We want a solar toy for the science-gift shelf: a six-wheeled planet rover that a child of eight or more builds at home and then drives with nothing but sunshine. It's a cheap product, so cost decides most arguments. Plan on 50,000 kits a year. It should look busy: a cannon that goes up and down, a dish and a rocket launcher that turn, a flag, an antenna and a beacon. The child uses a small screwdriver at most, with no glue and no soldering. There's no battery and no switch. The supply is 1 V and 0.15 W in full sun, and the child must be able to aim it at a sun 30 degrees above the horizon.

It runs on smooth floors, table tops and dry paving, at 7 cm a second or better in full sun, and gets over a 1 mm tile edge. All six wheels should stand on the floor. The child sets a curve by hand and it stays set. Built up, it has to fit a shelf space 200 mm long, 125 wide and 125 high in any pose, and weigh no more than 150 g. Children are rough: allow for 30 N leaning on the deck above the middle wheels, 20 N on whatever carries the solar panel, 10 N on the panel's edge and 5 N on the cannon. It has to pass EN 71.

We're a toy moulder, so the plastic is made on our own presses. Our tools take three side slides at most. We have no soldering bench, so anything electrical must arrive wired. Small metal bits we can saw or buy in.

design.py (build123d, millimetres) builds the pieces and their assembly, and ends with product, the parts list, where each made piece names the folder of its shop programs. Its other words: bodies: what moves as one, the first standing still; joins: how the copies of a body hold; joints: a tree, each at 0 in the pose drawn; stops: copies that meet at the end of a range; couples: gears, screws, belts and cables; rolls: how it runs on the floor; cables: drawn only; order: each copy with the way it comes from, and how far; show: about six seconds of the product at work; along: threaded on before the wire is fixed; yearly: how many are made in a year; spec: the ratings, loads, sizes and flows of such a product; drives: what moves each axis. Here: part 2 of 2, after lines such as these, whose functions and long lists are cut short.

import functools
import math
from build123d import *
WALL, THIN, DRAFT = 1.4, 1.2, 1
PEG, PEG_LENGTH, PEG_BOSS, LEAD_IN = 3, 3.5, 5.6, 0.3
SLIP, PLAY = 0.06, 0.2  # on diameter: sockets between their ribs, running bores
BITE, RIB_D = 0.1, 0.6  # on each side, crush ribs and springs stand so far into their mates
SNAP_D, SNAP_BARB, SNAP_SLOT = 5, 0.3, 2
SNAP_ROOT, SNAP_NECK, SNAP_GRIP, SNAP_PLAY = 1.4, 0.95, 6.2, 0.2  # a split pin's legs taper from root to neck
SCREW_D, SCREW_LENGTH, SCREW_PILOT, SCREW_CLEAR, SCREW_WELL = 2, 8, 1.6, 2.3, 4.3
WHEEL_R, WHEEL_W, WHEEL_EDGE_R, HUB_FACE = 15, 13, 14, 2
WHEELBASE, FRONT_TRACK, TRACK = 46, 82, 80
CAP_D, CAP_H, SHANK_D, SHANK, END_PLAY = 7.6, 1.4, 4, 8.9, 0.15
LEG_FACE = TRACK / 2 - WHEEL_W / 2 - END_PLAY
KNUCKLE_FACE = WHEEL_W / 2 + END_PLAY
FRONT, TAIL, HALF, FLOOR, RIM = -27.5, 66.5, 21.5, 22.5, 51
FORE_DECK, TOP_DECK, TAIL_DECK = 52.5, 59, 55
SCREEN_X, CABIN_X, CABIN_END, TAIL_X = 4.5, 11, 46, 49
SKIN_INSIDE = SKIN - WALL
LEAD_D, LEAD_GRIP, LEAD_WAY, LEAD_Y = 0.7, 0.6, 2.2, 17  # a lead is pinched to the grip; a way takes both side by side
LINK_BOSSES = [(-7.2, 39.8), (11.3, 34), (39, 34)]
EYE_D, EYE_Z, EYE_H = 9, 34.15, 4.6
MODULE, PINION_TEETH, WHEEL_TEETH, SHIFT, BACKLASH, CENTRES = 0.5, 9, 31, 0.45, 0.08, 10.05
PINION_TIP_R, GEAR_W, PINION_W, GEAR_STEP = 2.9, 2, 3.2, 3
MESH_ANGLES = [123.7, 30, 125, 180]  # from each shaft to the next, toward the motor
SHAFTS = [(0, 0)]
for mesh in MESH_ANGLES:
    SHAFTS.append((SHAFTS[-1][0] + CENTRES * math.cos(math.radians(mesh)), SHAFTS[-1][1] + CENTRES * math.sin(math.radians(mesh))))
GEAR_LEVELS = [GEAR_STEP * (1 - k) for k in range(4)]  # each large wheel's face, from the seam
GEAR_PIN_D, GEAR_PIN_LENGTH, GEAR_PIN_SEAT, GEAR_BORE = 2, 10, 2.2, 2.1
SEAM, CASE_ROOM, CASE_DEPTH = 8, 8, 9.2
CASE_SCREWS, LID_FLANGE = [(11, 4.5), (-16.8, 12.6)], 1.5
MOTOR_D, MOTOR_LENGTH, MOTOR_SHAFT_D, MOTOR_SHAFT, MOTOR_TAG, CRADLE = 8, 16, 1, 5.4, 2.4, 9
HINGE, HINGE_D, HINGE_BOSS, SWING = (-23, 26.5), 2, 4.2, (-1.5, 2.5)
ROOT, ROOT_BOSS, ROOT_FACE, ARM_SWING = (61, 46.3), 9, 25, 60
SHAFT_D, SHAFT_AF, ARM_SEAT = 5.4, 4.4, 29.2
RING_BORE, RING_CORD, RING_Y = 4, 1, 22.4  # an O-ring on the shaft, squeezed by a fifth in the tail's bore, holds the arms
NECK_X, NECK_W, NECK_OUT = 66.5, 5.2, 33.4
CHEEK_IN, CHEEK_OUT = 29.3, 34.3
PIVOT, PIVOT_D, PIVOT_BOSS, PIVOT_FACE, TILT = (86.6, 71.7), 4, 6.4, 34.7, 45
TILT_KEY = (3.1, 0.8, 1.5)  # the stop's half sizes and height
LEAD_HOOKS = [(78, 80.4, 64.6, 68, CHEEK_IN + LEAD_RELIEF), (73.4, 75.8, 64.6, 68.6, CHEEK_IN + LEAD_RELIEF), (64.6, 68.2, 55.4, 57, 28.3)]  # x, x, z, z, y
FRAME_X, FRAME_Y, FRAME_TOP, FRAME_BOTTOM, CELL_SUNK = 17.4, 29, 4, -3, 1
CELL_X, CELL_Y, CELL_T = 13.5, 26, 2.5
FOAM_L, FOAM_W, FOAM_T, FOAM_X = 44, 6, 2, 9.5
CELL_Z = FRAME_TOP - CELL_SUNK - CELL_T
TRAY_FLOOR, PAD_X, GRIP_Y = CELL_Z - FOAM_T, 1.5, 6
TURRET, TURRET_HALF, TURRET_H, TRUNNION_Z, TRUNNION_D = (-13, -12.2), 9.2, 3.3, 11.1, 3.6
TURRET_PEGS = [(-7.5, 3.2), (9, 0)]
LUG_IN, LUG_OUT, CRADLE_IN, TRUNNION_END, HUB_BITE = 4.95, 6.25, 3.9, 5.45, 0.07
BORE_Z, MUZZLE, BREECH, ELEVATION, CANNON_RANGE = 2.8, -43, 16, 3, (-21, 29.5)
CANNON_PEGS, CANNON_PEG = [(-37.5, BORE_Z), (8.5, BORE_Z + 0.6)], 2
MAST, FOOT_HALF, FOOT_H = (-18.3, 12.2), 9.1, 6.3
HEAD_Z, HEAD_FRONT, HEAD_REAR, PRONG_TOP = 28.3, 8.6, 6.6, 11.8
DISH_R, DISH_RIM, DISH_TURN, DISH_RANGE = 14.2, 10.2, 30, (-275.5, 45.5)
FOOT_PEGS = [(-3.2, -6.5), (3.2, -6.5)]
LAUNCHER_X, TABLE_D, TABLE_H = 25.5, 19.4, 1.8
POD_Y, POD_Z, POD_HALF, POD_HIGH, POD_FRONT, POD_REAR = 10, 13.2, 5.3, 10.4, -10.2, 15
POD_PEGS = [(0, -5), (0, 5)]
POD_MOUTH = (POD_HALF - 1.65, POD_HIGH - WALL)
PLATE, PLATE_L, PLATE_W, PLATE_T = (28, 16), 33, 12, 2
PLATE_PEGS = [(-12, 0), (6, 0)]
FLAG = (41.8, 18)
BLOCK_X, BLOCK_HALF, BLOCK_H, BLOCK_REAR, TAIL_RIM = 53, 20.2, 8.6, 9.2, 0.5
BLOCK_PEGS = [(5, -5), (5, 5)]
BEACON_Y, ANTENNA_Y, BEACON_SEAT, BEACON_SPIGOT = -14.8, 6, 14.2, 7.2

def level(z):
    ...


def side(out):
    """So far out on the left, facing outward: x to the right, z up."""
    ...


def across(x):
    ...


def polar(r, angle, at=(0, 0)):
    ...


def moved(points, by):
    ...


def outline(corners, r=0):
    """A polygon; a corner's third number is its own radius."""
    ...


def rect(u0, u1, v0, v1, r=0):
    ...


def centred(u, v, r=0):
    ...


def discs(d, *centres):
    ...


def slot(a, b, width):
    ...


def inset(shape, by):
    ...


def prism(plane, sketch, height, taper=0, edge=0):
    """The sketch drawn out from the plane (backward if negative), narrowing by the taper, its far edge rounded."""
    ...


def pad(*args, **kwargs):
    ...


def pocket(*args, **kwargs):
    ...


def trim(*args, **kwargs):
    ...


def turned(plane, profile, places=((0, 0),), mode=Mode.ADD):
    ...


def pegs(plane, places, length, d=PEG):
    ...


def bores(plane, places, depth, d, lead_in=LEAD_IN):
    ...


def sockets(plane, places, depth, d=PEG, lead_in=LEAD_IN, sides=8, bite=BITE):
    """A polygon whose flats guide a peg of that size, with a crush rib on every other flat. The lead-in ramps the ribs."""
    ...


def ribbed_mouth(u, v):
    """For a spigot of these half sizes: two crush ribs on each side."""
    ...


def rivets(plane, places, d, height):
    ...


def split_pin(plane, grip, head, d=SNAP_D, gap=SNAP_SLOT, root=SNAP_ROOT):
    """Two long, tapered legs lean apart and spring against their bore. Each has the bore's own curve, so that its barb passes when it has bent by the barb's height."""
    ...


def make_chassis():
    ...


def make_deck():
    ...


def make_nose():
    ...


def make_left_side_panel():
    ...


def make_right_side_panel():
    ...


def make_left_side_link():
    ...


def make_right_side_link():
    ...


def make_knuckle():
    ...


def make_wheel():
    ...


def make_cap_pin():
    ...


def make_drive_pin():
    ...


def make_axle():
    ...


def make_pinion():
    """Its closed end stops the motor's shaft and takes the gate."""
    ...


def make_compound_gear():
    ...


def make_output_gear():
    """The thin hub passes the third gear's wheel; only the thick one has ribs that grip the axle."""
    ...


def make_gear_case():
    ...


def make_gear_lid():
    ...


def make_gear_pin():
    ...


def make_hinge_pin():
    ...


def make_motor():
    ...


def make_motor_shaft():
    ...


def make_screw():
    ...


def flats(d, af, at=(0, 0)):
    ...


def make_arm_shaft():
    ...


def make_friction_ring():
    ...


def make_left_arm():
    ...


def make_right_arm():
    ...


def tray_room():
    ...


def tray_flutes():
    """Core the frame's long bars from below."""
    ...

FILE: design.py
def make_panel_frame():
    """A tray: the cell is stuck on its floor, which takes a finger's push."""
    reach, half, height = TILT_KEY
    with BuildPart() as frame:
        pad(Plane.XY, centred(FRAME_X, FRAME_Y, 1.5), FRAME_TOP, DRAFT, 0.6)
        pad(Plane.XY, centred(FRAME_X, FRAME_Y, 1.5), FRAME_BOTTOM, DRAFT)
        pegs(side(FRAME_Y - 0.5), [(0, 0)], 5.5, PIVOT_D - PLAY)
        pad(side(FRAME_Y - 0.5), flats(2 * reach, 2 * half), height + 0.5)  # stop
        split_pin(Plane((0, FRAME_Y - 0.05, 0), x_dir=(1, 0, 0), z_dir=(0, 1, 0)), PIVOT_FACE + SNAP_PLAY - FRAME_Y, 1.8, PIVOT_D, 1.6)  # its barbs catch outside the cheek
        add([tray_room(), *tray_flutes()], mode=Mode.SUBTRACT)
        pocket(level(TRAY_FLOOR), rect(-5, 5, GRIP_Y + 3, GRIP_Y + 13, 1), FRAME_BOTTOM - TRAY_FLOOR, DRAFT)  # the motor passes through on its leads
        pad(level(TRAY_FLOOR), rect(-4, 4, GRIP_Y - THIN / 2, GRIP_Y + THIN / 2), FOAM_T - 0.3, DRAFT)  # each lead is wedged in a vee of this rib, under the cell
        for x in (-PAD_X, PAD_X):
            pocket(side(-GRIP_Y - 1), outline([(x - 0.15, TRAY_FLOOR), (x + 0.15, TRAY_FLOOR), (x + LEAD_GRIP, CELL_Z), (x - LEAD_GRIP, CELL_Z)]), 2)
    return frame.part


def make_solar_panel():
    with BuildPart() as panel:
        pad(Plane.XY, centred(CELL_X, CELL_Y, 0.5), CELL_T)
        pad(Plane.XY, discs(2, (-PAD_X, 0), (PAD_X, 0)), -0.4)  # solder pads
    return panel.part


def make_foam_pad():
    with BuildPart() as foam:
        extrude(centred(FOAM_W / 2, FOAM_L / 2, 0.5), FOAM_T)
    return foam.part


# Cannon
def turret_windows():
    """Open the lugs from below, so that arch and cradle make a bore without a slide."""
    top = TRUNNION_Z + (TRUNNION_D + PLAY) / 2
    with BuildPart() as windows:
        pad(side(-7), outline([(-2.4, 0), (2.4, 0), (TRUNNION_D / 2 + 0.15, top, 1.9), (-TRUNNION_D / 2 - 0.15, top, 1.9)]), 14)
        add(lug_walls(0), mode=Mode.INTERSECT)
    return windows.part


def lug_walls(foot):
    with BuildPart() as walls:
        for way in (-1, 1):
            pad(across(-8), outline([(way * (LUG_IN - 0.05), foot), (way * (LUG_OUT + 0.05), foot), (way * (LUG_OUT - 0.15), 18), (way * (LUG_IN + 0.15), 18)]), 16)
    return walls.part


def turret_room():
    return prism(Plane.XY, rect(-10.6, 15.3, 1.8 - TURRET_HALF, TURRET_HALF - 1.8, 1), TURRET_H - WALL, 15)


def make_turret_base():
    with BuildPart() as lugs:
        pad(side(-7), outline([(-6.5, 2.5), (6.5, 2.5), (5.1, TRUNNION_Z + 5, 5.4), (-5.1, TRUNNION_Z + 5, 5.4)]), 14)
        add(lug_walls(0), mode=Mode.INTERSECT)
    with BuildPart() as cradles:
        for way in (-1, 1):
            pad(across(-6), outline([(way * (CRADLE_IN - 0.1), 2.5), (way * (LUG_IN + 0.3), 2.5), (way * (LUG_IN + 0.3), TRUNNION_Z), (way * CRADLE_IN, TRUNNION_Z)]), 12)
        trim(side(-7), outline([(-3.4, 2), (3.4, 2), (3, TRUNNION_Z), (-3, TRUNNION_Z)]), 14)
        pocket(side(-7), discs(TRUNNION_D + PLAY, (0, TRUNNION_Z)), 14)
    with BuildPart() as base:
        pad(side(-TURRET_HALF), outline([(-13.8, 0), (16.8, 0), (16.7, 4.9, 0.4), (12.6, 4.9, 0.4), (11.4, TURRET_H), (-10.3, TURRET_H, 0.5), (-13.8, 0.5)]), 2 * TURRET_HALF)
        trim(across(-15), outline([(-TURRET_HALF, 0), (TURRET_HALF, 0), (TURRET_HALF - 1.2, 5), (1.2 - TURRET_HALF, 5)]), 33)
        pocket(level(TURRET_H), rect(10, 18, -3.8, 3.8), 3)
        add(turret_room(), mode=Mode.SUBTRACT)
        add([lugs.part, cradles.part])
        pad(level(TURRET_H), rect(-6.2, -4.4, -3.4, 3.4), 3, 2)  # stops the shield as the muzzle dips
        add(turret_windows(), mode=Mode.SUBTRACT)
        pad(level(TURRET_H - 1), discs(4, *TURRET_PEGS), 1 - TURRET_H, DRAFT)
        pegs(Plane.XY, TURRET_PEGS, -PEG_LENGTH)
    return base.part


BARREL = Plane((0, 0, BORE_Z), x_dir=(0, 1, 0), z_dir=(1, 0, 0))
MUZZLE_RECESS = [(0, MUZZLE), (2.5, MUZZLE), (2.4, MUZZLE + 0.6), (0, MUZZLE + 0.6)]


@functools.cache
def cannon_half():
    """The left half, about its trunnion, with the barrel level."""
    with BuildPart() as half:
        turned(BARREL, [(0, MUZZLE), (3.25, MUZZLE, 0.4), (3.25, -31.8), (2.75, -31), (2.75, -19), (3.55, -17.6), (3.55, -5), (3.15, -5), (3.15, 12), (2.6, 12), (2.6, BREECH, 1.6), (0, BREECH)])
        turned(BARREL, [(0, -4), (2.3, -4), (2.3, 8.6, 0.4), (1.8, 8.6), (1.8, 13, 1.4), (0, 13)], [(0, 3.6)])
        pocket(side(0), rect(-50, 20, -10, 20), -5)
        pad(side(0), outline([(-39.8, 5), (-31.9, 5), (-33.6, 9.4, 0.5), (-38.4, 9.4, 0.5)]), 1.1)  # front sight
        shield = Plane((-7.2, 0, BORE_Z), x_dir=(0, 1, 0), z_dir=(math.cos(math.radians(20)), 0, -math.sin(math.radians(20))))
        pad(shield, outline([(0, -6.4), (-5.2, -6.3, 1.6), (-5.2, 8.6, 1.4), (0, 8.7)]), 1.8)
        pad(side(0), discs(5.6), CRADLE_IN + HUB_BITE, DRAFT, 0.3)  # the cradles spring against this hub
        pad(side(0), rect(6.5, 11.3, 0, 4.6, 0.6), 4.1, 2)
        pocket(side(4.1), rect(7.7, 10.1, 1.1, 3.5), -0.5, 5)
        pad(side(0), discs(TRUNNION_D), TRUNNION_END)  # its square upper edge catches 0.4 under the arch
        pocket(side(TRUNNION_END), discs(1.7), -2.2)
        pocket(across(-2), outline([(-TRUNNION_END, -0.3), (PLAY - LUG_IN, -2), (-TRUNNION_END, -2)]), 4)  # a ramp spreads the lug
        pocket(side(4), discs(1.8, (-15.3, 1.7), (-11.4, 1.7), (-13.2, 3.8), (-9.5, 3.8)), -1.4)  # cooling holes
        turned(BARREL, MUZZLE_RECESS, mode=Mode.SUBTRACT)
        turned(BARREL, [(0, -34.5), (1.5, -34.5), (1.5, 5.5), (0, 5.5)], mode=Mode.SUBTRACT)
    return half.part


def make_left_cannon_half():
    with BuildPart() as half:
        add(cannon_half())
        pegs(side(0), CANNON_PEGS, -1.8, CANNON_PEG)
    return half.part


def make_right_cannon_half():
    with BuildPart() as half:
        mirror(cannon_half(), Plane.XZ)
        sockets(side(0), CANNON_PEGS, -2, CANNON_PEG, 0.2)
    return half.part


# Dish
def foot_room():
    with BuildPart() as room:
        pad(side(-FOOT_HALF), outline([(-7.1, 0), (7.4, 0), (4.5, FOOT_H - WALL), (-4.2, FOOT_H - WALL)]), 2 * FOOT_HALF)
        trim(Plane.XY, centred(10, FOOT_HALF - WALL), FOOT_H, DRAFT)
    return room.part


def make_mast_foot():
    with BuildPart() as foot:
        pad(side(-FOOT_HALF), outline([(-9.1, 0), (9.1, 0), (5.4, FOOT_H, 0.6), (-5.4, FOOT_H, 0.6)]), 2 * FOOT_HALF)
        trim(Plane.XY, centred(10, FOOT_HALF), FOOT_H, DRAFT)
        pocket(side(-7), outline([(-9.1, 1.2), (-7.8, 1.2), (-5.85, 4.5), (-5.85, FOOT_H), (-9.1, FOOT_H)]), 14)  # window
        add(foot_room(), mode=Mode.SUBTRACT)
        pad(level(FOOT_H), discs(SNAP_D + 2 * THIN), SNAP_PLAY - SNAP_GRIP, DRAFT)
        bores(level(FOOT_H), [(0, 0)], -SNAP_GRIP, SNAP_D)
        pad(level(FOOT_H - 0.8), discs(3.6, *FOOT_PEGS), 0.8 - FOOT_H, DRAFT)
        pegs(Plane.XY, FOOT_PEGS, -PEG_LENGTH)
    return foot.part


def head_room():
    return prism(across(HEAD_REAR), rect(-3.1, 3.1, HEAD_Z - 3.2, HEAD_Z + 4.4, 0.6), WALL - HEAD_FRONT - HEAD_REAR, DRAFT)


def make_mast():
    with BuildPart() as mast:
        turned(Plane.XY, [(0, 0), (3.5, 0), (3.5, 1), (2.7, 1.1), (2.7, 12.6), (4.4, 12.7, 0.4), (4.4, 15.4, 0.4), (2.7, 15.5), (2.7, HEAD_Z - 4), (0, HEAD_Z - 4)])
        for way in (-1, 1):
            pad(side(0), rect(-HEAD_FRONT, HEAD_REAR, HEAD_Z - 4.6, HEAD_Z + 6.1, 1), way * 4.5, DRAFT, 0.6)
            turned(side(0), [(0, way * 4), (3.3, way * 4), (3.2, way * 5.6, 0.6), (1.9, way * 5.6), (1.8, way * 6.5, 0.7), (0, way * 6.5)], [(2.4, HEAD_Z + 0.7)])
            pocket(side(way * 4.5), rect(-HEAD_FRONT, HEAD_REAR, HEAD_Z + 4.4, HEAD_Z + 4.9), -way * 0.3)
            pad(side(way * 4), discs(1.8, (-4.6, HEAD_Z + 3)), way * 1.6, DRAFT, 0.6)
        pad(side(0), rect(-0.8, 0.8, 0.9, 13), 3.3, DRAFT, 0.3)  # a conduit up the pole
        turned(level(HEAD_Z), [(0, 5), (1.15, 5), (1.1, PRONG_TOP, 0.4), (0, PRONG_TOP)], [(2.6, 0), (-4.2, 0)])
        add(head_room(), mode=Mode.SUBTRACT)
        pocket(side(-4.5), slot((0, 3), (0, HEAD_Z - 7.5), 2.4), 5.5, DRAFT)  # cores the pole
        pegs(across(0.5 - HEAD_FRONT), [(0, HEAD_Z)], -PEG_LENGTH - 0.5)
        split_pin(Plane(z_dir=(0, 0, -1), origin=(0, 0, 0), x_dir=(1, 0, 0)), SNAP_GRIP, 2)
    return mast.part


def make_dish():
    with BuildPart() as dish:
        with BuildSketch(Plane.XZ):
            with BuildLine():
                Polyline((3, 5.5), (2.85, 0), (0, 0), (0, 14.5), (0.3, 14.5), (0.5, 14.9), (0.9, 14.9))
                RadiusArc((0.9, 14.9), (2, 13.7), 1.2)
                Polyline((2, 13.7), (2.05, 11), (2.25, 6.8))
                ThreePointArc((2.25, 6.8), (8.5, 8.2), (DISH_R - 0.4, DISH_RIM + 1.1))
                Polyline((DISH_R - 0.4, DISH_RIM + 1.1), (DISH_R, DISH_RIM + 1), (DISH_R, DISH_RIM))
                ThreePointArc((DISH_R, DISH_RIM), (8.9, 6.95), (3, 5.5))
            make_face()
        revolve(axis=Axis.Z)
        pad(side(-0.5), outline([(-3.3, 6.4), (-1.5, 6.4), (-1.5, 11), (-3.1, 11, 0.4)]), 1)  # a rib under the feed
        sockets(Plane.XY, [(0, 0)], PEG_LENGTH + 1)
        pocket(level(PEG_LENGTH + 1), discs(2), 6, DRAFT)
    return dish.part


# Rocket launcher
def make_launcher_post():
    half, top = POD_Y - POD_HALF, POD_Z + POD_HIGH + 0.6
    shape = outline([(-7.6, 0, 1.5), (7.6, 0, 1.5), (7.6, top, 4), (-7.6, top, 4)])
    with BuildPart() as post:
        for way in (-1, 1):
            pad(side(0), shape, way * half, DRAFT, 0.4)
            pocket(side(way * half), inset(shape, WALL), -way * (half - WALL / 2), DRAFT)
            pad(side(0), discs(PEG_BOSS, *moved(POD_PEGS, (0, POD_Z))), way * half, DRAFT)
        for way in (-1, 1):
            sockets(side(way * half), moved(POD_PEGS, (0, POD_Z)), -way * 3)
        split_pin(Plane(z_dir=(0, 0, -1), origin=(0, 0, 0), x_dir=(1, 0, 0)), SNAP_GRIP, 2)
    return post.part


def pod_room():
    with BuildPart() as room:
        pad(across(POD_FRONT), ribbed_mouth(*POD_MOUTH), 3)
        pad(across(POD_FRONT + 3), centred(POD_MOUTH[0] - 0.12, POD_MOUTH[1] - 0.12, 0.6), 16.5, DRAFT)
        pad(across(POD_FRONT + 19.5), centred(POD_MOUTH[0] - 0.45, POD_MOUTH[1] - 0.45, 0.5), POD_REAR - POD_FRONT - 19.5 - WALL, DRAFT)
    return room.part


def make_pod():
    """As on the left; turned over, it serves on the right."""
    with BuildPart() as pod:
        for way in (-1, 1):
            pad(side(0), rect(POD_FRONT + 1, 9.5, -POD_HIGH, POD_HIGH), way * POD_HALF, DRAFT, 0.6)
            pad(side(0), rect(9, POD_REAR, 0.3 - POD_HIGH, POD_HIGH - 0.3, 0.8), way * (POD_HALF - 0.5), DRAFT, 0.6)
        for x0, x1, half in ((POD_FRONT + 1, 9.5, POD_HALF), (9.5, POD_REAR, POD_HALF - 0.5)):  # the groove between the two tubes
            pocket(across(x0), outline([(-half + 0.45, 0), (-half - 0.1, 0.55), (-half - 0.1, -0.55)]), x1 - x0)
        for x in (POD_FRONT, 8.5):  # straps
            for way in (-1, 1):
                pad(side(0), rect(x, x + 2.3, -POD_HIGH - 0.9, POD_HIGH + 0.9, 0.6), way * (POD_HALF + 0.8), DRAFT, 0.5)
        for x in (-4.7, -0.1, 4.5):
            for z in (-5.1, 5.1):
                pocket(side(POD_HALF), slot(polar(2.4, 120, (x, z)), polar(2.4, -60, (x, z)), 2.6), -0.6, 10)
        add(pod_room(), mode=Mode.SUBTRACT)
        pegs(side(-POD_HALF), POD_PEGS, -2.8)
    return pod.part


def make_rocket_tips():
    """Points along +z from the pod's mouth."""
    length, window = 5.3, 5
    with BuildPart() as tips:
        pad(Plane.XY, centred(4.75, 10.2, 1), length, DRAFT, 0.5)
        for way in (-1, 1):
            pocket(Plane.XY, outline([(way * 4.3, 0), (way * 4.9, 0.6), (way * 4.9, -0.6)]), length)
            pocket(level(length), rect(-3.5, 3.5, way * window - 3.5, way * window + 3.5, 0.4), -1.6, DRAFT)
            turned(level(length - 1.6), [(0, 0), (1.6, 0), (1.6, 1.6, 1.5), (0, 1.6)], [(u, way * window + v) for u in (-1.7, 1.7) for v in (-1.7, 1.7)])
        pad(Plane.XY, centred(*POD_MOUTH, 0.64), -2.8, 0, LEAD_IN)
        pocket(level(-2.8), centred(POD_MOUTH[0] - 1.1, POD_MOUTH[1] - 1.1, 0.5), 5.2, DRAFT)
    return tips.part


# Plates, block, flag, antenna and beacon
@functools.cache
def make_deck_plate():
    with BuildPart() as plate:
        pad(Plane.XY, centred(PLATE_L / 2, PLATE_W / 2, 1), PLATE_T, 3, 0.3)
        for x0, x1, depth in ((-8, -2.6, 0.25), (-2.6, 4.6, 0.5), (4.6, 10, 0.75)):  # stepped louvres
            pocket(level(PLATE_T), outline([(x0, -4), (14.4, -4), (14.4, 2.7), (x0 + 4.8, 2.7)]), -depth)
        rivets(level(PLATE_T), [(-12.9, 0.6)], 3.6, 0.6)
        for u, v in ((2, 0.2), (0.2, 2)):
            pocket(level(PLATE_T + 0.3), rect(-12.9 - u, -12.9 + u, 0.6 - v, 0.6 + v), 1)
        pegs(Plane.XY, PLATE_PEGS, -PEG_LENGTH)
    return plate.part


def make_flag_plate():
    at = (FLAG[0] - PLATE[0], FLAG[1] - PLATE[1])
    with BuildPart() as plate:
        mirror(make_deck_plate(), Plane.XZ)
        pad(Plane.XY, discs(4.6, at), PLATE_T)
        bores(level(PLATE_T), [at], -PLATE_T, PEG + PLAY, 0.1)
    return plate.part


def block_room():
    with BuildPart() as room:
        pad(side(-BLOCK_HALF), outline([(-2.6, 0), (BLOCK_REAR - 1.6, 0), (3.3, BLOCK_H - WALL), (-2.2, BLOCK_H - WALL)]), 2 * BLOCK_HALF)
        trim(Plane.XY, centred(12, BLOCK_HALF - WALL), BLOCK_H, DRAFT)
    return room.part


def make_rear_block():
    holes = [(0, BEACON_Y), (0, ANTENNA_Y)]
    with BuildPart() as block:
        pad(side(-BLOCK_HALF), outline([(TAIL_X - BLOCK_X, 0), (BLOCK_REAR, 0), (4.1, BLOCK_H, 0.5), (TAIL_X - BLOCK_X + 0.5, BLOCK_H, 0.5)]), 2 * BLOCK_HALF)
        trim(Plane.XY, centred(12, BLOCK_HALF), BLOCK_H, DRAFT)
        add(block_room(), mode=Mode.SUBTRACT)
        pad(level(BLOCK_H - 1), discs(PEG_BOSS + 0.2, *holes), 1 - PEG_LENGTH, DRAFT)
        sockets(level(BLOCK_H), holes, -PEG_LENGTH)
        with BuildPart() as posts:
            pad(level(BLOCK_H), discs(3.8, *BLOCK_PEGS), -BLOCK_H, DRAFT)
            add(block_room(), mode=Mode.INTERSECT)
        pegs(Plane.XY, BLOCK_PEGS, -PEG_LENGTH)
    return block.part


def make_flag():
    ball = 45.8
    with BuildPart() as flag:
        turned(Plane.XY, [(0, 0), (2.05, 0), (2.05, ball), (0, ball)])
        with Locations((0, 0, ball)):
            Sphere(3.15)
        pad(side(-0.65), rect(0, 19.8, 26.8, 42.4, 0.8), 1.3)
        pocket(side(-3.2), discs(2.6, (0, ball)), 4.2, DRAFT)  # cores the ball
        pegs(Plane.XY, [(0, 0)], -PLATE_T - PEG_LENGTH)
    return flag.part


STEM_FOOT = [(0, 0), (2.6, 0, 0.4), (2.6, 1.3, 0.5), (1.7, 1.4)]


def make_antenna():
    with BuildPart() as antenna:
        turned(Plane.XY, [*STEM_FOOT, (1.7, 13.1), (6.1, 13.2, 0.3), (6.1, 14.6, 0.3), (1.7, 14.7), (1.7, 18.6), (4.1, 18.7, 0.3), (4.1, 20.2, 0.3), (1.45, 20.3), (0.85, 28), (0, 28)])
        with Locations((0, 0, 28.4)):
            Sphere(1.35)
        pegs(Plane.XY, [(0, 0)], -PEG_LENGTH)
    return antenna.part


def make_beacon_stem():
    with BuildPart() as stem:
        turned(Plane.XY, [*STEM_FOOT, (1.7, 7.4), (3.4, 7.5, 0.4), (3.5, 10), (4.3, 11.9), (5.5, 12, 0.4), (5.5, BEACON_SEAT, 0.4), (0, BEACON_SEAT)])
        pegs(level(BEACON_SEAT), [(0, 0)], 3, BEACON_SPIGOT)
        pocket(level(BEACON_SEAT + 3), discs(4.8), -8.3, DRAFT)
        pegs(Plane.XY, [(0, 0)], -PEG_LENGTH)
    return stem.part


def make_beacon_head():
    with BuildPart() as head:
        pad(Plane.XY, discs(9.9), 12.2, DRAFT, 0.5)
        pocket(level(12.2), discs(7.8), -0.2, 30)
        sockets(Plane.XY, [(0, 0)], 3, BEACON_SPIGOT, sides=12)
        pocket(level(3), discs(BEACON_SPIGOT - 2 * BITE - SLIP), 7.8, DRAFT)
    return head.part


# Places
LEFT, RIGHT = -1, 1
SIDES = (LEFT, RIGHT)


def facing(hand, x, out, z):
    """A piece's z points outward on that side."""
    return Location((x, hand * out, z), (-90 * hand, 0, 0))


def in_gearbox(at, height, turn=0):
    return facing(LEFT, at[0], SEAM + height, WHEEL_R + at[1]) * Rot(0, 0, turn)


GEAR_TURNS = [0]  # each pinion's tooth stands in a gap of the wheel that it drives
for mesh in MESH_ANGLES:
    GEAR_TURNS.append(mesh + 180 - (180 - WHEEL_TEETH * (mesh - GEAR_TURNS[-1])) / PINION_TEETH)

PANEL_AT = Location((PIVOT[0], 0, PIVOT[1]))
CANNON_AT = Location((*TURRET, FORE_DECK + TRUNNION_Z), (0, ELEVATION, 0))
MAST_AT = Location((*MAST, FORE_DECK + FOOT_H), (0, 0, DISH_TURN))
LAUNCHER_AT = Location((LAUNCHER_X, 0, TOP_DECK + TABLE_H))
BLOCK_TOP = TAIL_DECK + BLOCK_H

if __name__ == "__main__":
    wheel, cap_pin, drive_pin, knuckle, screw = make_wheel(), make_cap_pin(), make_drive_pin(), make_knuckle(), make_screw()
    gear, gear_pin, foam, pod, tips = make_compound_gear(), make_gear_pin(), make_foam_pad(), make_pod(), make_rocket_tips()
    assembly = Compound(children=[
        Location() * make_chassis(),  # Chassis-1
        Location() * make_deck(),  # Deck-1
        Location() * make_nose(),  # Nose-1
        Location() * make_left_side_panel(),  # Left side panel-1
        Location() * make_right_side_panel(),  # Right side panel-1
        Location() * make_left_side_link(),  # Left side link-1
        Location() * make_right_side_link(),  # Right side link-1
        *[Location((-WHEELBASE, hand * FRONT_TRACK / 2, 0), (0, 0, 90 + 90 * hand)) * knuckle for hand in SIDES],  # Knuckle
        *[facing(hand, -WHEELBASE, FRONT_TRACK / 2, WHEEL_R) * wheel for hand in SIDES],  # Wheel
        *[facing(hand, 0, TRACK / 2, WHEEL_R) * wheel for hand in SIDES],  # Wheel
        *[facing(hand, WHEELBASE, TRACK / 2, WHEEL_R) * Rot(0, 0, 18) * wheel for hand in SIDES],  # Wheel
        *[facing(hand, -WHEELBASE, FRONT_TRACK / 2 - KNUCKLE_FACE + SHANK, WHEEL_R) * cap_pin for hand in SIDES],  # Cap pin
        *[facing(hand, WHEELBASE, LEG_FACE + SHANK, WHEEL_R) * Rot(0, 0, 30) * cap_pin for hand in SIDES],  # Cap pin
        *[facing(hand, x, SKIN_INSIDE + SHANK, z) * cap_pin for hand in SIDES for x, z in LINK_BOSSES],  # Cap pin
        *[facing(hand, 0, LEG_FACE + SHANK, WHEEL_R) * drive_pin for hand in SIDES],  # Drive pin
        facing(LEFT, 0, 0, WHEEL_R) * make_axle(),  # Axle-1
        in_gearbox(SHAFTS[0], 0) * make_gear_case(),  # Gear case-1
        in_gearbox(SHAFTS[0], 0) * make_gear_lid(),  # Gear lid-1
        in_gearbox(SHAFTS[0], GEAR_LEVELS[0]) * make_output_gear(),  # Output gear-1
        *[in_gearbox(SHAFTS[k], GEAR_LEVELS[k], GEAR_TURNS[k]) * gear for k in (3, 2, 1)],  # Compound gear
        *[in_gearbox(SHAFTS[k], GEAR_LEVELS[k] - GEAR_PIN_SEAT) * gear_pin for k in (3, 2, 1)],  # Gear pin
        in_gearbox(SHAFTS[4], MOTOR_SHAFT - CASE_DEPTH - PINION_W, GEAR_TURNS[4]) * make_pinion(),  # Pinion-1

        in_gearbox(SHAFTS[4], -CASE_DEPTH) * make_motor(),  # Motor-1
        in_gearbox(SHAFTS[4], -CASE_DEPTH) * make_motor_shaft(),  # Motor shaft-1
        *[in_gearbox(at, LID_FLANGE) * screw for at in CASE_SCREWS],  # Screw
        *[facing(hand, ROOT[0], ARM_SEAT, ROOT[1]) * screw for hand in SIDES],  # Screw
        facing(LEFT, HINGE[0], 0, HINGE[1]) * make_hinge_pin(),  # Hinge pin-1
        Location((ROOT[0], 0, ROOT[1])) * make_arm_shaft(),  # Arm shaft-1
        facing(RIGHT, ROOT[0], RING_Y, ROOT[1]) * make_friction_ring(),  # Friction ring-1
        Location() * make_left_arm(),  # Left arm-1
        Location() * make_right_arm(),  # Right arm-1
        PANEL_AT * make_panel_frame(),  # Panel frame-1
        PANEL_AT * Pos(0, 0, CELL_Z) * make_solar_panel(),  # Solar panel-1
        *[PANEL_AT * Pos(way * FOAM_X, 0, TRAY_FLOOR) * foam for way in (-1, 1)],  # Foam pad
        Location((*TURRET, FORE_DECK)) * make_turret_base(),  # Turret base-1
        CANNON_AT * make_left_cannon_half(),  # Left cannon half-1
        CANNON_AT * make_right_cannon_half(),  # Right cannon half-1
        Location((*MAST, FORE_DECK)) * make_mast_foot(),  # Mast foot-1
        MAST_AT * make_mast(),  # Mast-1
        MAST_AT * Location((-HEAD_FRONT, 0, HEAD_Z), (0, -90, 0)) * make_dish(),  # Dish-1
        LAUNCHER_AT * make_launcher_post(),  # Launcher post-1
        *[LAUNCHER_AT * Location((0, hand * POD_Y, POD_Z), (90 + 90 * hand, 0, 0)) * pod for hand in SIDES],  # Pod
        *[LAUNCHER_AT * Location((POD_FRONT, hand * POD_Y, POD_Z), (0, -90, 90)) * tips for hand in SIDES],  # Rocket tips
        Location((PLATE[0], -PLATE[1], TOP_DECK)) * make_deck_plate(),  # Deck plate-1
        Location((*PLATE, TOP_DECK)) * make_flag_plate(),  # Flag plate-1
        Location((*FLAG, TOP_DECK + PLATE_T)) * make_flag(),  # Flag-1
        Location((BLOCK_X, 0, TAIL_DECK)) * make_rear_block(),  # Rear block-1
        Location((BLOCK_X, ANTENNA_Y, BLOCK_TOP)) * make_antenna(),  # Antenna-1
        Location((BLOCK_X, BEACON_Y, BLOCK_TOP)) * make_beacon_stem(),  # Beacon stem-1
        Location((BLOCK_X, BEACON_Y, BLOCK_TOP + BEACON_SEAT)) * make_beacon_head(),  # Beacon head-1
    ])

WHITE, GREY, BLACK = "white plastic", "#97979c plastic", "black plastic"
WHITE_PIECES = ["Chassis", "Deck", "Nose", "Left side panel", "Right side panel", "Cap pin", "Gear case", "Gear lid", "Arm shaft", "Panel frame",
                "Turret base", "Mast", "Dish", "Flag", "Antenna", "Beacon stem"]
GREY_PIECES = ["Left side link", "Right side link", "Knuckle", "Left arm", "Right arm", "Left cannon half", "Right cannon half", "Mast foot",
               "Launcher post", "Pod", "Rocket tips", "Deck plate", "Flag plate", "Rear block", "Beacon head"]
MOTOR = "brushed solar motor 8 x 16, 1 V 0.05 W, 8000 rpm"
STAGE = WHEEL_TEETH / PINION_TEETH
Y, Z = [0, 1, 0], [0, 0, 1]
OUT = {LEFT: [0, -1, 0], RIGHT: Y}
GEARS = ["drive axle", "third gear", "second gear", "first gear", "rotor"]
GEAR_COPIES = ["Output gear-1", "Compound gear-3", "Compound gear-2", "Compound gear-1", "Pinion-1"]


def made(names, material, finish):
    return {name: {"folder": name.lower().replace(" ", "_"), "material": material, "finish": finish} for name in names}


def hinge(name, on, moves, at, axis, **more):
    return {"name": name, "type": "hinge", "on": on, "moves": moves, "at": list(at), "axis": axis, **more}


def joined(how, base, *copies):
    return [[copy, base, how] for copy in copies]


def put(copies, way, travel):
    return {"put": copies.split(", "), "from": way, "travel": travel}


def lead(way, colour):
    """From a pad of the cell, in a slack bow under the tilt axis, behind the right arm's hooks, in a service loop behind the tail, and through the hull to a tag of the motor."""
    x, z, gap = *PIVOT, 0.4 * way
    motor_x, tag_y, tag_z = SHAFTS[4][0], CASE_DEPTH - SEAM + MOTOR_LENGTH + 0.8, WHEEL_R + SHAFTS[4][1] - way * MOTOR_TAG
    behind_hooks, notch_z = CHEEK_OUT - WALL - LEAD_D, RIM - LEAD_GRIP / 2
    return {"d": LEAD_D, "finish": colour + " plastic", "through": [
        ["panel", [x + way * PAD_X, 0, z + CELL_Z - 0.5], Y],
        ["panel", [x + way * PAD_X, GRIP_Y, z + TRAY_FLOOR + 0.8], Y],
        ["panel", [x + way * PAD_X, GRIP_Y + 6, z + FRAME_BOTTOM], [0, 0.6, -1]],
        ["arms", [x + gap, FRAME_Y - 1, z - 7.4], [0, 1, 0.5]],
        ["arms", [x - 6, behind_hooks, z - 4.9 + gap], [-1, 0, 0]],
        ["arms", [LEAD_HOOKS[1][0] + 1, behind_hooks - 0.1, z - 4.1 + gap], [-1, 0, 0.1]],
        ["arms", [NECK_X + 2.8 - gap / 2, CHEEK_IN + 1.1, 67.2 + gap], [-1, -0.4, -0.4]],
        ["arms", [NECK_X - gap, CHEEK_IN + 0.6, 63.6], [0, 0, -1]],
        ["arms", [NECK_X - 0.2 - gap, CHEEK_IN + 0.9, 56.6], [0, -0.1, -1]],
        ["arms", [NECK_X - 1.4 - gap, ROOT_FACE - 0.8 - gap, 50.7], [0.9, -1, -1.5]],
        ["hull", [TAIL + 8.4 - 1.5 * gap, LEAD_Y + 0.6 + gap / 2, 42 + gap], [0.5, -1, 0.8]],
        ["hull", [TAIL + 0.5, LEAD_Y + gap, notch_z], [-1, 0, 0]],
        ["hull", [TAIL - WALL - 1, LEAD_Y + gap, notch_z], [-1, 0, 0]],
        ["hull", [45, LEAD_Y + gap, RIM - 7], [-1, 0, -0.9]],
        ["gearbox", [motor_x + 7, tag_y, tag_z], [-1, 0, 0]],
        ["gearbox", [motor_x + 0.6, tag_y, tag_z], [-1, 0, 0]]]}


product = {
    "name": "Six-wheeled solar rover kit",
    "yearly": 50000,
    "pieces": {
        **made(WHITE_PIECES, "ABS", WHITE),
        **made(GREY_PIECES, "ABS", GREY),
        **made(["Wheel"], "ABS", BLACK),
        **made(["Pinion", "Compound gear", "Output gear", "Drive pin"], "acetal (POM)", WHITE),
        **made(["Axle", "Hinge pin"], "mild steel S235", "nickel"),
        **made(["Foam pad"], "foam", "black foam"),
        "Gear pin": {"bought": "ISO2338 2x10"},
        "Screw": {"bought": f"TAPPING {SCREW_D}x{SCREW_LENGTH}", "finish": "blackened steel"},
        "Friction ring": {"bought": f"ORING {RING_BORE}x{RING_CORD}", "finish": "black rubber", "material": "rubber EPDM"},
        "Motor": {"bought": MOTOR, "finish": "steel", "material": "steel", "grams": 3.6},
        "Motor shaft": {"bought": MOTOR, "finish": "steel", "material": "steel", "grams": 0.12},  # the same unit's whole rotor
        "Solar panel": {"bought": "solar panel 52 x 27, 1 V 150 mA", "finish": "#4b4c60 plastic", "material": "epoxy on FR4", "grams": 5.2},
    },
    "bodies": {
        "hull": ["Chassis-1"],
        "left knuckle": ["Knuckle-1", "Cap pin-1"],
        "right knuckle": ["Knuckle-2", "Cap pin-2"],
        "left front wheel": ["Wheel-1"],
        "right front wheel": ["Wheel-2"],
        "gearbox": ["Gear case-1", "Gear lid-1", "Gear pin-1", "Gear pin-2", "Gear pin-3", "Motor-1", "Screw-1", "Screw-2"],
        "drive axle": ["Axle-1", "Output gear-1", "Drive pin-1", "Drive pin-2", "Wheel-3", "Wheel-4"],
        "left rear wheel": ["Wheel-5"],
        "right rear wheel": ["Wheel-6"],
        "first gear": ["Compound gear-1"],
        "second gear": ["Compound gear-2"],
        "third gear": ["Compound gear-3"],
        "rotor": ["Motor shaft-1", "Pinion-1"],
        "arms": ["Arm shaft-1", "Friction ring-1", "Left arm-1", "Right arm-1", "Screw-3", "Screw-4"],
        "panel": ["Panel frame-1", "Solar panel-1", "Foam pad-1", "Foam pad-2"],
        "cannon": ["Left cannon half-1", "Right cannon half-1"],
        "mast": ["Mast-1", "Dish-1"],
        "launcher": ["Launcher post-1", "Pod-1", "Pod-2", "Rocket tips-1", "Rocket tips-2"],
    },
    "joins": [
        *joined("press", "Chassis-1", "Deck-1", "Nose-1", "Left side panel-1", "Right side panel-1", *(f"Cap pin-{k}" for k in range(5, 11))),
        *joined("press", "Left side link-1", "Cap pin-3", "Cap pin-5", "Cap pin-6", "Cap pin-7"),
        *joined("press", "Right side link-1", "Cap pin-4", "Cap pin-8", "Cap pin-9", "Cap pin-10"),
        *joined("press", "Knuckle-1", "Cap pin-1"),
        *joined("press", "Knuckle-2", "Cap pin-2"),
        *joined("press", "Gear case-1", "Motor-1"),
        *joined("press", "Motor shaft-1", "Pinion-1"),
        *joined("press", "Axle-1", "Output gear-1", "Drive pin-1", "Drive pin-2"),
        *joined("glue", "Panel frame-1", "Foam pad-1", "Foam pad-2"),  # the foam is self-adhesive on both faces and no glue is applied
        *joined("glue", "Solar panel-1", "Foam pad-1", "Foam pad-2"),
        *joined("press", "Deck-1", "Turret base-1", "Mast foot-1", "Deck plate-1", "Flag plate-1", "Flag-1", "Rear block-1"),
        *joined("press", "Rear block-1", "Antenna-1", "Beacon stem-1"),
        *joined("press", "Beacon stem-1", "Beacon head-1"),
        *joined("press", "Right cannon half-1", "Left cannon half-1"),
        *joined("press", "Mast-1", "Dish-1"),
        *joined("press", "Launcher post-1", "Pod-1", "Pod-2"),
        *joined("press", "Pod-1", "Rocket tips-1"),
        *joined("press", "Pod-2", "Rocket tips-2"),
        *joined("snap", "Left side link-1", "Knuckle-1"),
        *joined("snap", "Right side link-1", "Knuckle-2"),
        *joined("snap", "Right arm-1", "Panel frame-1"),
        *joined("snap", "Turret base-1", "Left cannon half-1", "Right cannon half-1"),
        *joined("snap", "Mast foot-1", "Mast-1"),
        *joined("snap", "Deck-1", "Launcher post-1"),
    ],
    "joints": [
        hinge("gearbox swing", "hull", "gearbox", (HINGE[0], 0, HINGE[1]), Y, range=list(SWING), holds_by="load"),
        *[hinge(name, "gearbox", name, (at[0], -SEAM, WHEEL_R + at[1]), Y) for name, at in zip(GEARS, SHAFTS)],
        # The knuckles have no stop and are set within 25 degrees. The front wheels carry more than the middle ones, which scrub in a bend.
        hinge("left steering", "hull", "left knuckle", (-WHEELBASE, -FRONT_TRACK / 2, EYE_Z), Z, holds_by=["Knuckle-1", "Left side link-1"]),
        hinge("right steering", "hull", "right knuckle", (-WHEELBASE, FRONT_TRACK / 2, EYE_Z), Z, holds_by=["Knuckle-2", "Right side link-1"]),
        hinge("left front wheel", "left knuckle", "left front wheel", (-WHEELBASE, -FRONT_TRACK / 2, WHEEL_R), Y),
        hinge("right front wheel", "right knuckle", "right front wheel", (-WHEELBASE, FRONT_TRACK / 2, WHEEL_R), Y),
        hinge("left rear wheel", "hull", "left rear wheel", (WHEELBASE, -TRACK / 2, WHEEL_R), Y),
        hinge("right rear wheel", "hull", "right rear wheel", (WHEELBASE, TRACK / 2, WHEEL_R), Y),
        hinge("panel arms", "hull", "arms", (ROOT[0], 0, ROOT[1]), Y, range=[0, ARM_SWING], holds_by=["Friction ring-1", "Chassis-1"]),
        hinge("panel tilt", "arms", "panel", (PIVOT[0], 0, PIVOT[1]), Y, range=[-TILT, TILT], holds_by=["Panel frame-1", "Right arm-1"]),
        hinge("cannon elevation", "hull", "cannon", (*TURRET, FORE_DECK + TRUNNION_Z), Y, range=list(CANNON_RANGE), holds_by=["Left cannon half-1", "Turret base-1"]),
        hinge("dish swivel", "hull", "mast", (*MAST, FORE_DECK + FOOT_H), Z, range=list(DISH_RANGE), holds_by=["Mast-1", "Mast foot-1"]),
        hinge("launcher swivel", "hull", "launcher", (LAUNCHER_X, 0, TOP_DECK + TABLE_H), Z, holds_by=["Launcher post-1", "Deck-1"]),
    ],
    "stops": [
        *[{"joint": "gearbox swing", "at": at, "between": ["Drive pin-1", "Left side link-1"]} for at in SWING],
        *[{"joint": "panel arms", "at": at, "between": ["Left arm-1", "Chassis-1"]} for at in (0, ARM_SWING)],
        *[{"joint": "panel tilt", "at": at, "between": ["Panel frame-1", "Left arm-1"]} for at in (-TILT, TILT)],
        *[{"joint": "cannon elevation", "at": at, "between": ["Left cannon half-1", "Turret base-1"]} for at in CANNON_RANGE],
        # No hard stop: with the cannon level the dish brushes its shield here, and a hand can push it past
        *[{"joint": "dish swivel", "at": at, "between": ["Dish-1", "Right cannon half-1"]} for at in DISH_RANGE],
    ],
    "couples": [{"follows": GEARS[k + 1], "drive": GEARS[k], "ratio": -STAGE, "between": [GEAR_COPIES[k + 1], GEAR_COPIES[k]]} for k in range(4)],
    # The motor gives 0.05 mN m on 75 mA, and 0.11 stalled on all that the panel supplies; through 141:1 at 60%
    "drives": [{"joint": "drive axle", "by": ["Motor-1", "Motor shaft-1"], "rated": 0.004, "peak": 0.009, "speed": 340, "brake": False}],
    "rolls": {"along": [-1, 0, 0], "driven_by": "drive axle", "wheels": [
        ["left front wheel", "Wheel-1"], ["right front wheel", "Wheel-2"], ["drive axle", "Wheel-3"], ["drive axle", "Wheel-4"],
        ["left rear wheel", "Wheel-5"], ["right rear wheel", "Wheel-6"]]},
    # One rail: the solar panel, 1 V and 150 mA in full sun, feeds the motor (75 mA running) directly by a red and a black 30 AWG lead,
    # soldered at both ends and pinched near each. The toy has no switch, driver, sensor or brake: shade stops it.
    "cables": [lead(1, "red"), lead(-1, "black")],
    "order": [
        {"put": ["Chassis-1"]},
        # Motor and cell come wired together: the motor is passed through the frame's window, and the frame guards the cell from here on
        {"group": "panel", "steps": [{"put": ["Panel frame-1"]}, put("Foam pad-1, Foam pad-2", Z, 8), put("Solar panel-1", Z, 8)]},
        {"group": "gearbox", "steps": [
            {"put": ["Gear case-1"]},
            {"group": "motor", "steps": [{"put": ["Motor-1", "Motor shaft-1"]}, put("Pinion-1", OUT[LEFT], 8)]},
            put("@motor", OUT[RIGHT], 20),
            put("Gear pin-1, Gear pin-2, Gear pin-3", OUT[LEFT], 15),
            *[put(copy, OUT[LEFT], 20) for copy in GEAR_COPIES[3::-1]],
            put("Gear lid-1", OUT[LEFT], 15),
            put("Screw-1, Screw-2", OUT[LEFT], 20)]},
        put("@gearbox", Z, 55),
        put("Hinge pin-1", OUT[LEFT], 50),
        put("Axle-1", OUT[LEFT], 60),
        {"group": "shaft", "steps": [{"put": ["Arm shaft-1"]}, put("Friction ring-1", OUT[RIGHT], 8)]},
        put("@shaft", OUT[RIGHT], 60),
        put("Right arm-1", OUT[RIGHT], 10),
        put("Screw-4", OUT[RIGHT], 15),
        put("@panel", OUT[LEFT], 70),
        put("Left arm-1", OUT[LEFT], 10),
        put("Screw-3", OUT[LEFT], 15),
        put("Deck-1", Z, 12),  # over the leads, which are first laid behind the right arm's hooks and in the tail's notch
        put("Left side panel-1", OUT[LEFT], 12),
        put("Right side panel-1", OUT[RIGHT], 12),
        put("Nose-1", [-1, 0, 0], 12),
        {"group": "left link", "steps": [{"put": ["Left side link-1"]}, put("Knuckle-1", [0, 0, -1], 12)]},
        {"group": "right link", "steps": [{"put": ["Right side link-1"]}, put("Knuckle-2", [0, 0, -1], 12)]},
        put("@left link", OUT[LEFT], 20),
        put("Cap pin-5, Cap pin-6, Cap pin-7", OUT[LEFT], 18),
        put("@right link", OUT[RIGHT], 20),
        put("Cap pin-8, Cap pin-9, Cap pin-10", OUT[RIGHT], 18),
        put("Wheel-1, Wheel-3, Wheel-5", OUT[LEFT], 20),
        put("Cap pin-1, Drive pin-1, Cap pin-3", OUT[LEFT], 25),
        put("Wheel-2, Wheel-4, Wheel-6", OUT[RIGHT], 20),
        put("Cap pin-2, Drive pin-2, Cap pin-4", OUT[RIGHT], 25),
        put("Turret base-1, Mast foot-1, Deck plate-1, Flag plate-1, Rear block-1", Z, 15),
        {"group": "cannon", "steps": [{"put": ["Right cannon half-1"]}, put("Left cannon half-1", OUT[LEFT], 8)]},
        put("@cannon", Z, 20),
        {"group": "launcher", "steps": [{"put": ["Launcher post-1"]}, put("Pod-1", OUT[LEFT], 8), put("Pod-2", OUT[RIGHT], 8),
                                        put("Rocket tips-1, Rocket tips-2", [-1, 0, 0], 8)]},
        put("@launcher", Z, 20),
        {"group": "mast", "steps": [{"put": ["Mast-1"]}, put("Dish-1", [*polar(-1, DISH_TURN), 0], 8)]},
        put("@mast", Z, 25),
        put("Flag-1, Antenna-1, Beacon stem-1", Z, 35),
        put("Beacon head-1", Z, 8),
    ],
    "show": [
        {"move": {"panel arms": 35, "panel tilt": -40}, "seconds": 1.2},
        {"move": {"cannon elevation": 22, "dish swivel": -70, "launcher swivel": 35}, "seconds": 1.2},
        {"move": {"drive axle": -720}, "seconds": 2.2, "steady": True},
        {"move": {"left steering": 20, "right steering": 20}, "seconds": 0.6},
        {"move": {"left steering": 0, "right steering": 0, "panel arms": 0, "panel tilt": 0, "cannon elevation": 0, "dish swivel": 0, "launcher swivel": 0}, "seconds": 1},
    ],
    "spec": {"size": [165, 95, 110], "grams": 130, "volts": 1, "watts": 0.15, "loads": [
        {"on": "Deck-1", "newtons": 30, "way": [0, 0, -1], "at": [0, 0, FORE_DECK]},  # a child leans on it, or forces a joint against its stop
        {"joint": "panel arms", "newtons": 20}, {"joint": "panel tilt", "newtons": 10}, {"joint": "cannon elevation", "newtons": 5}]},
}
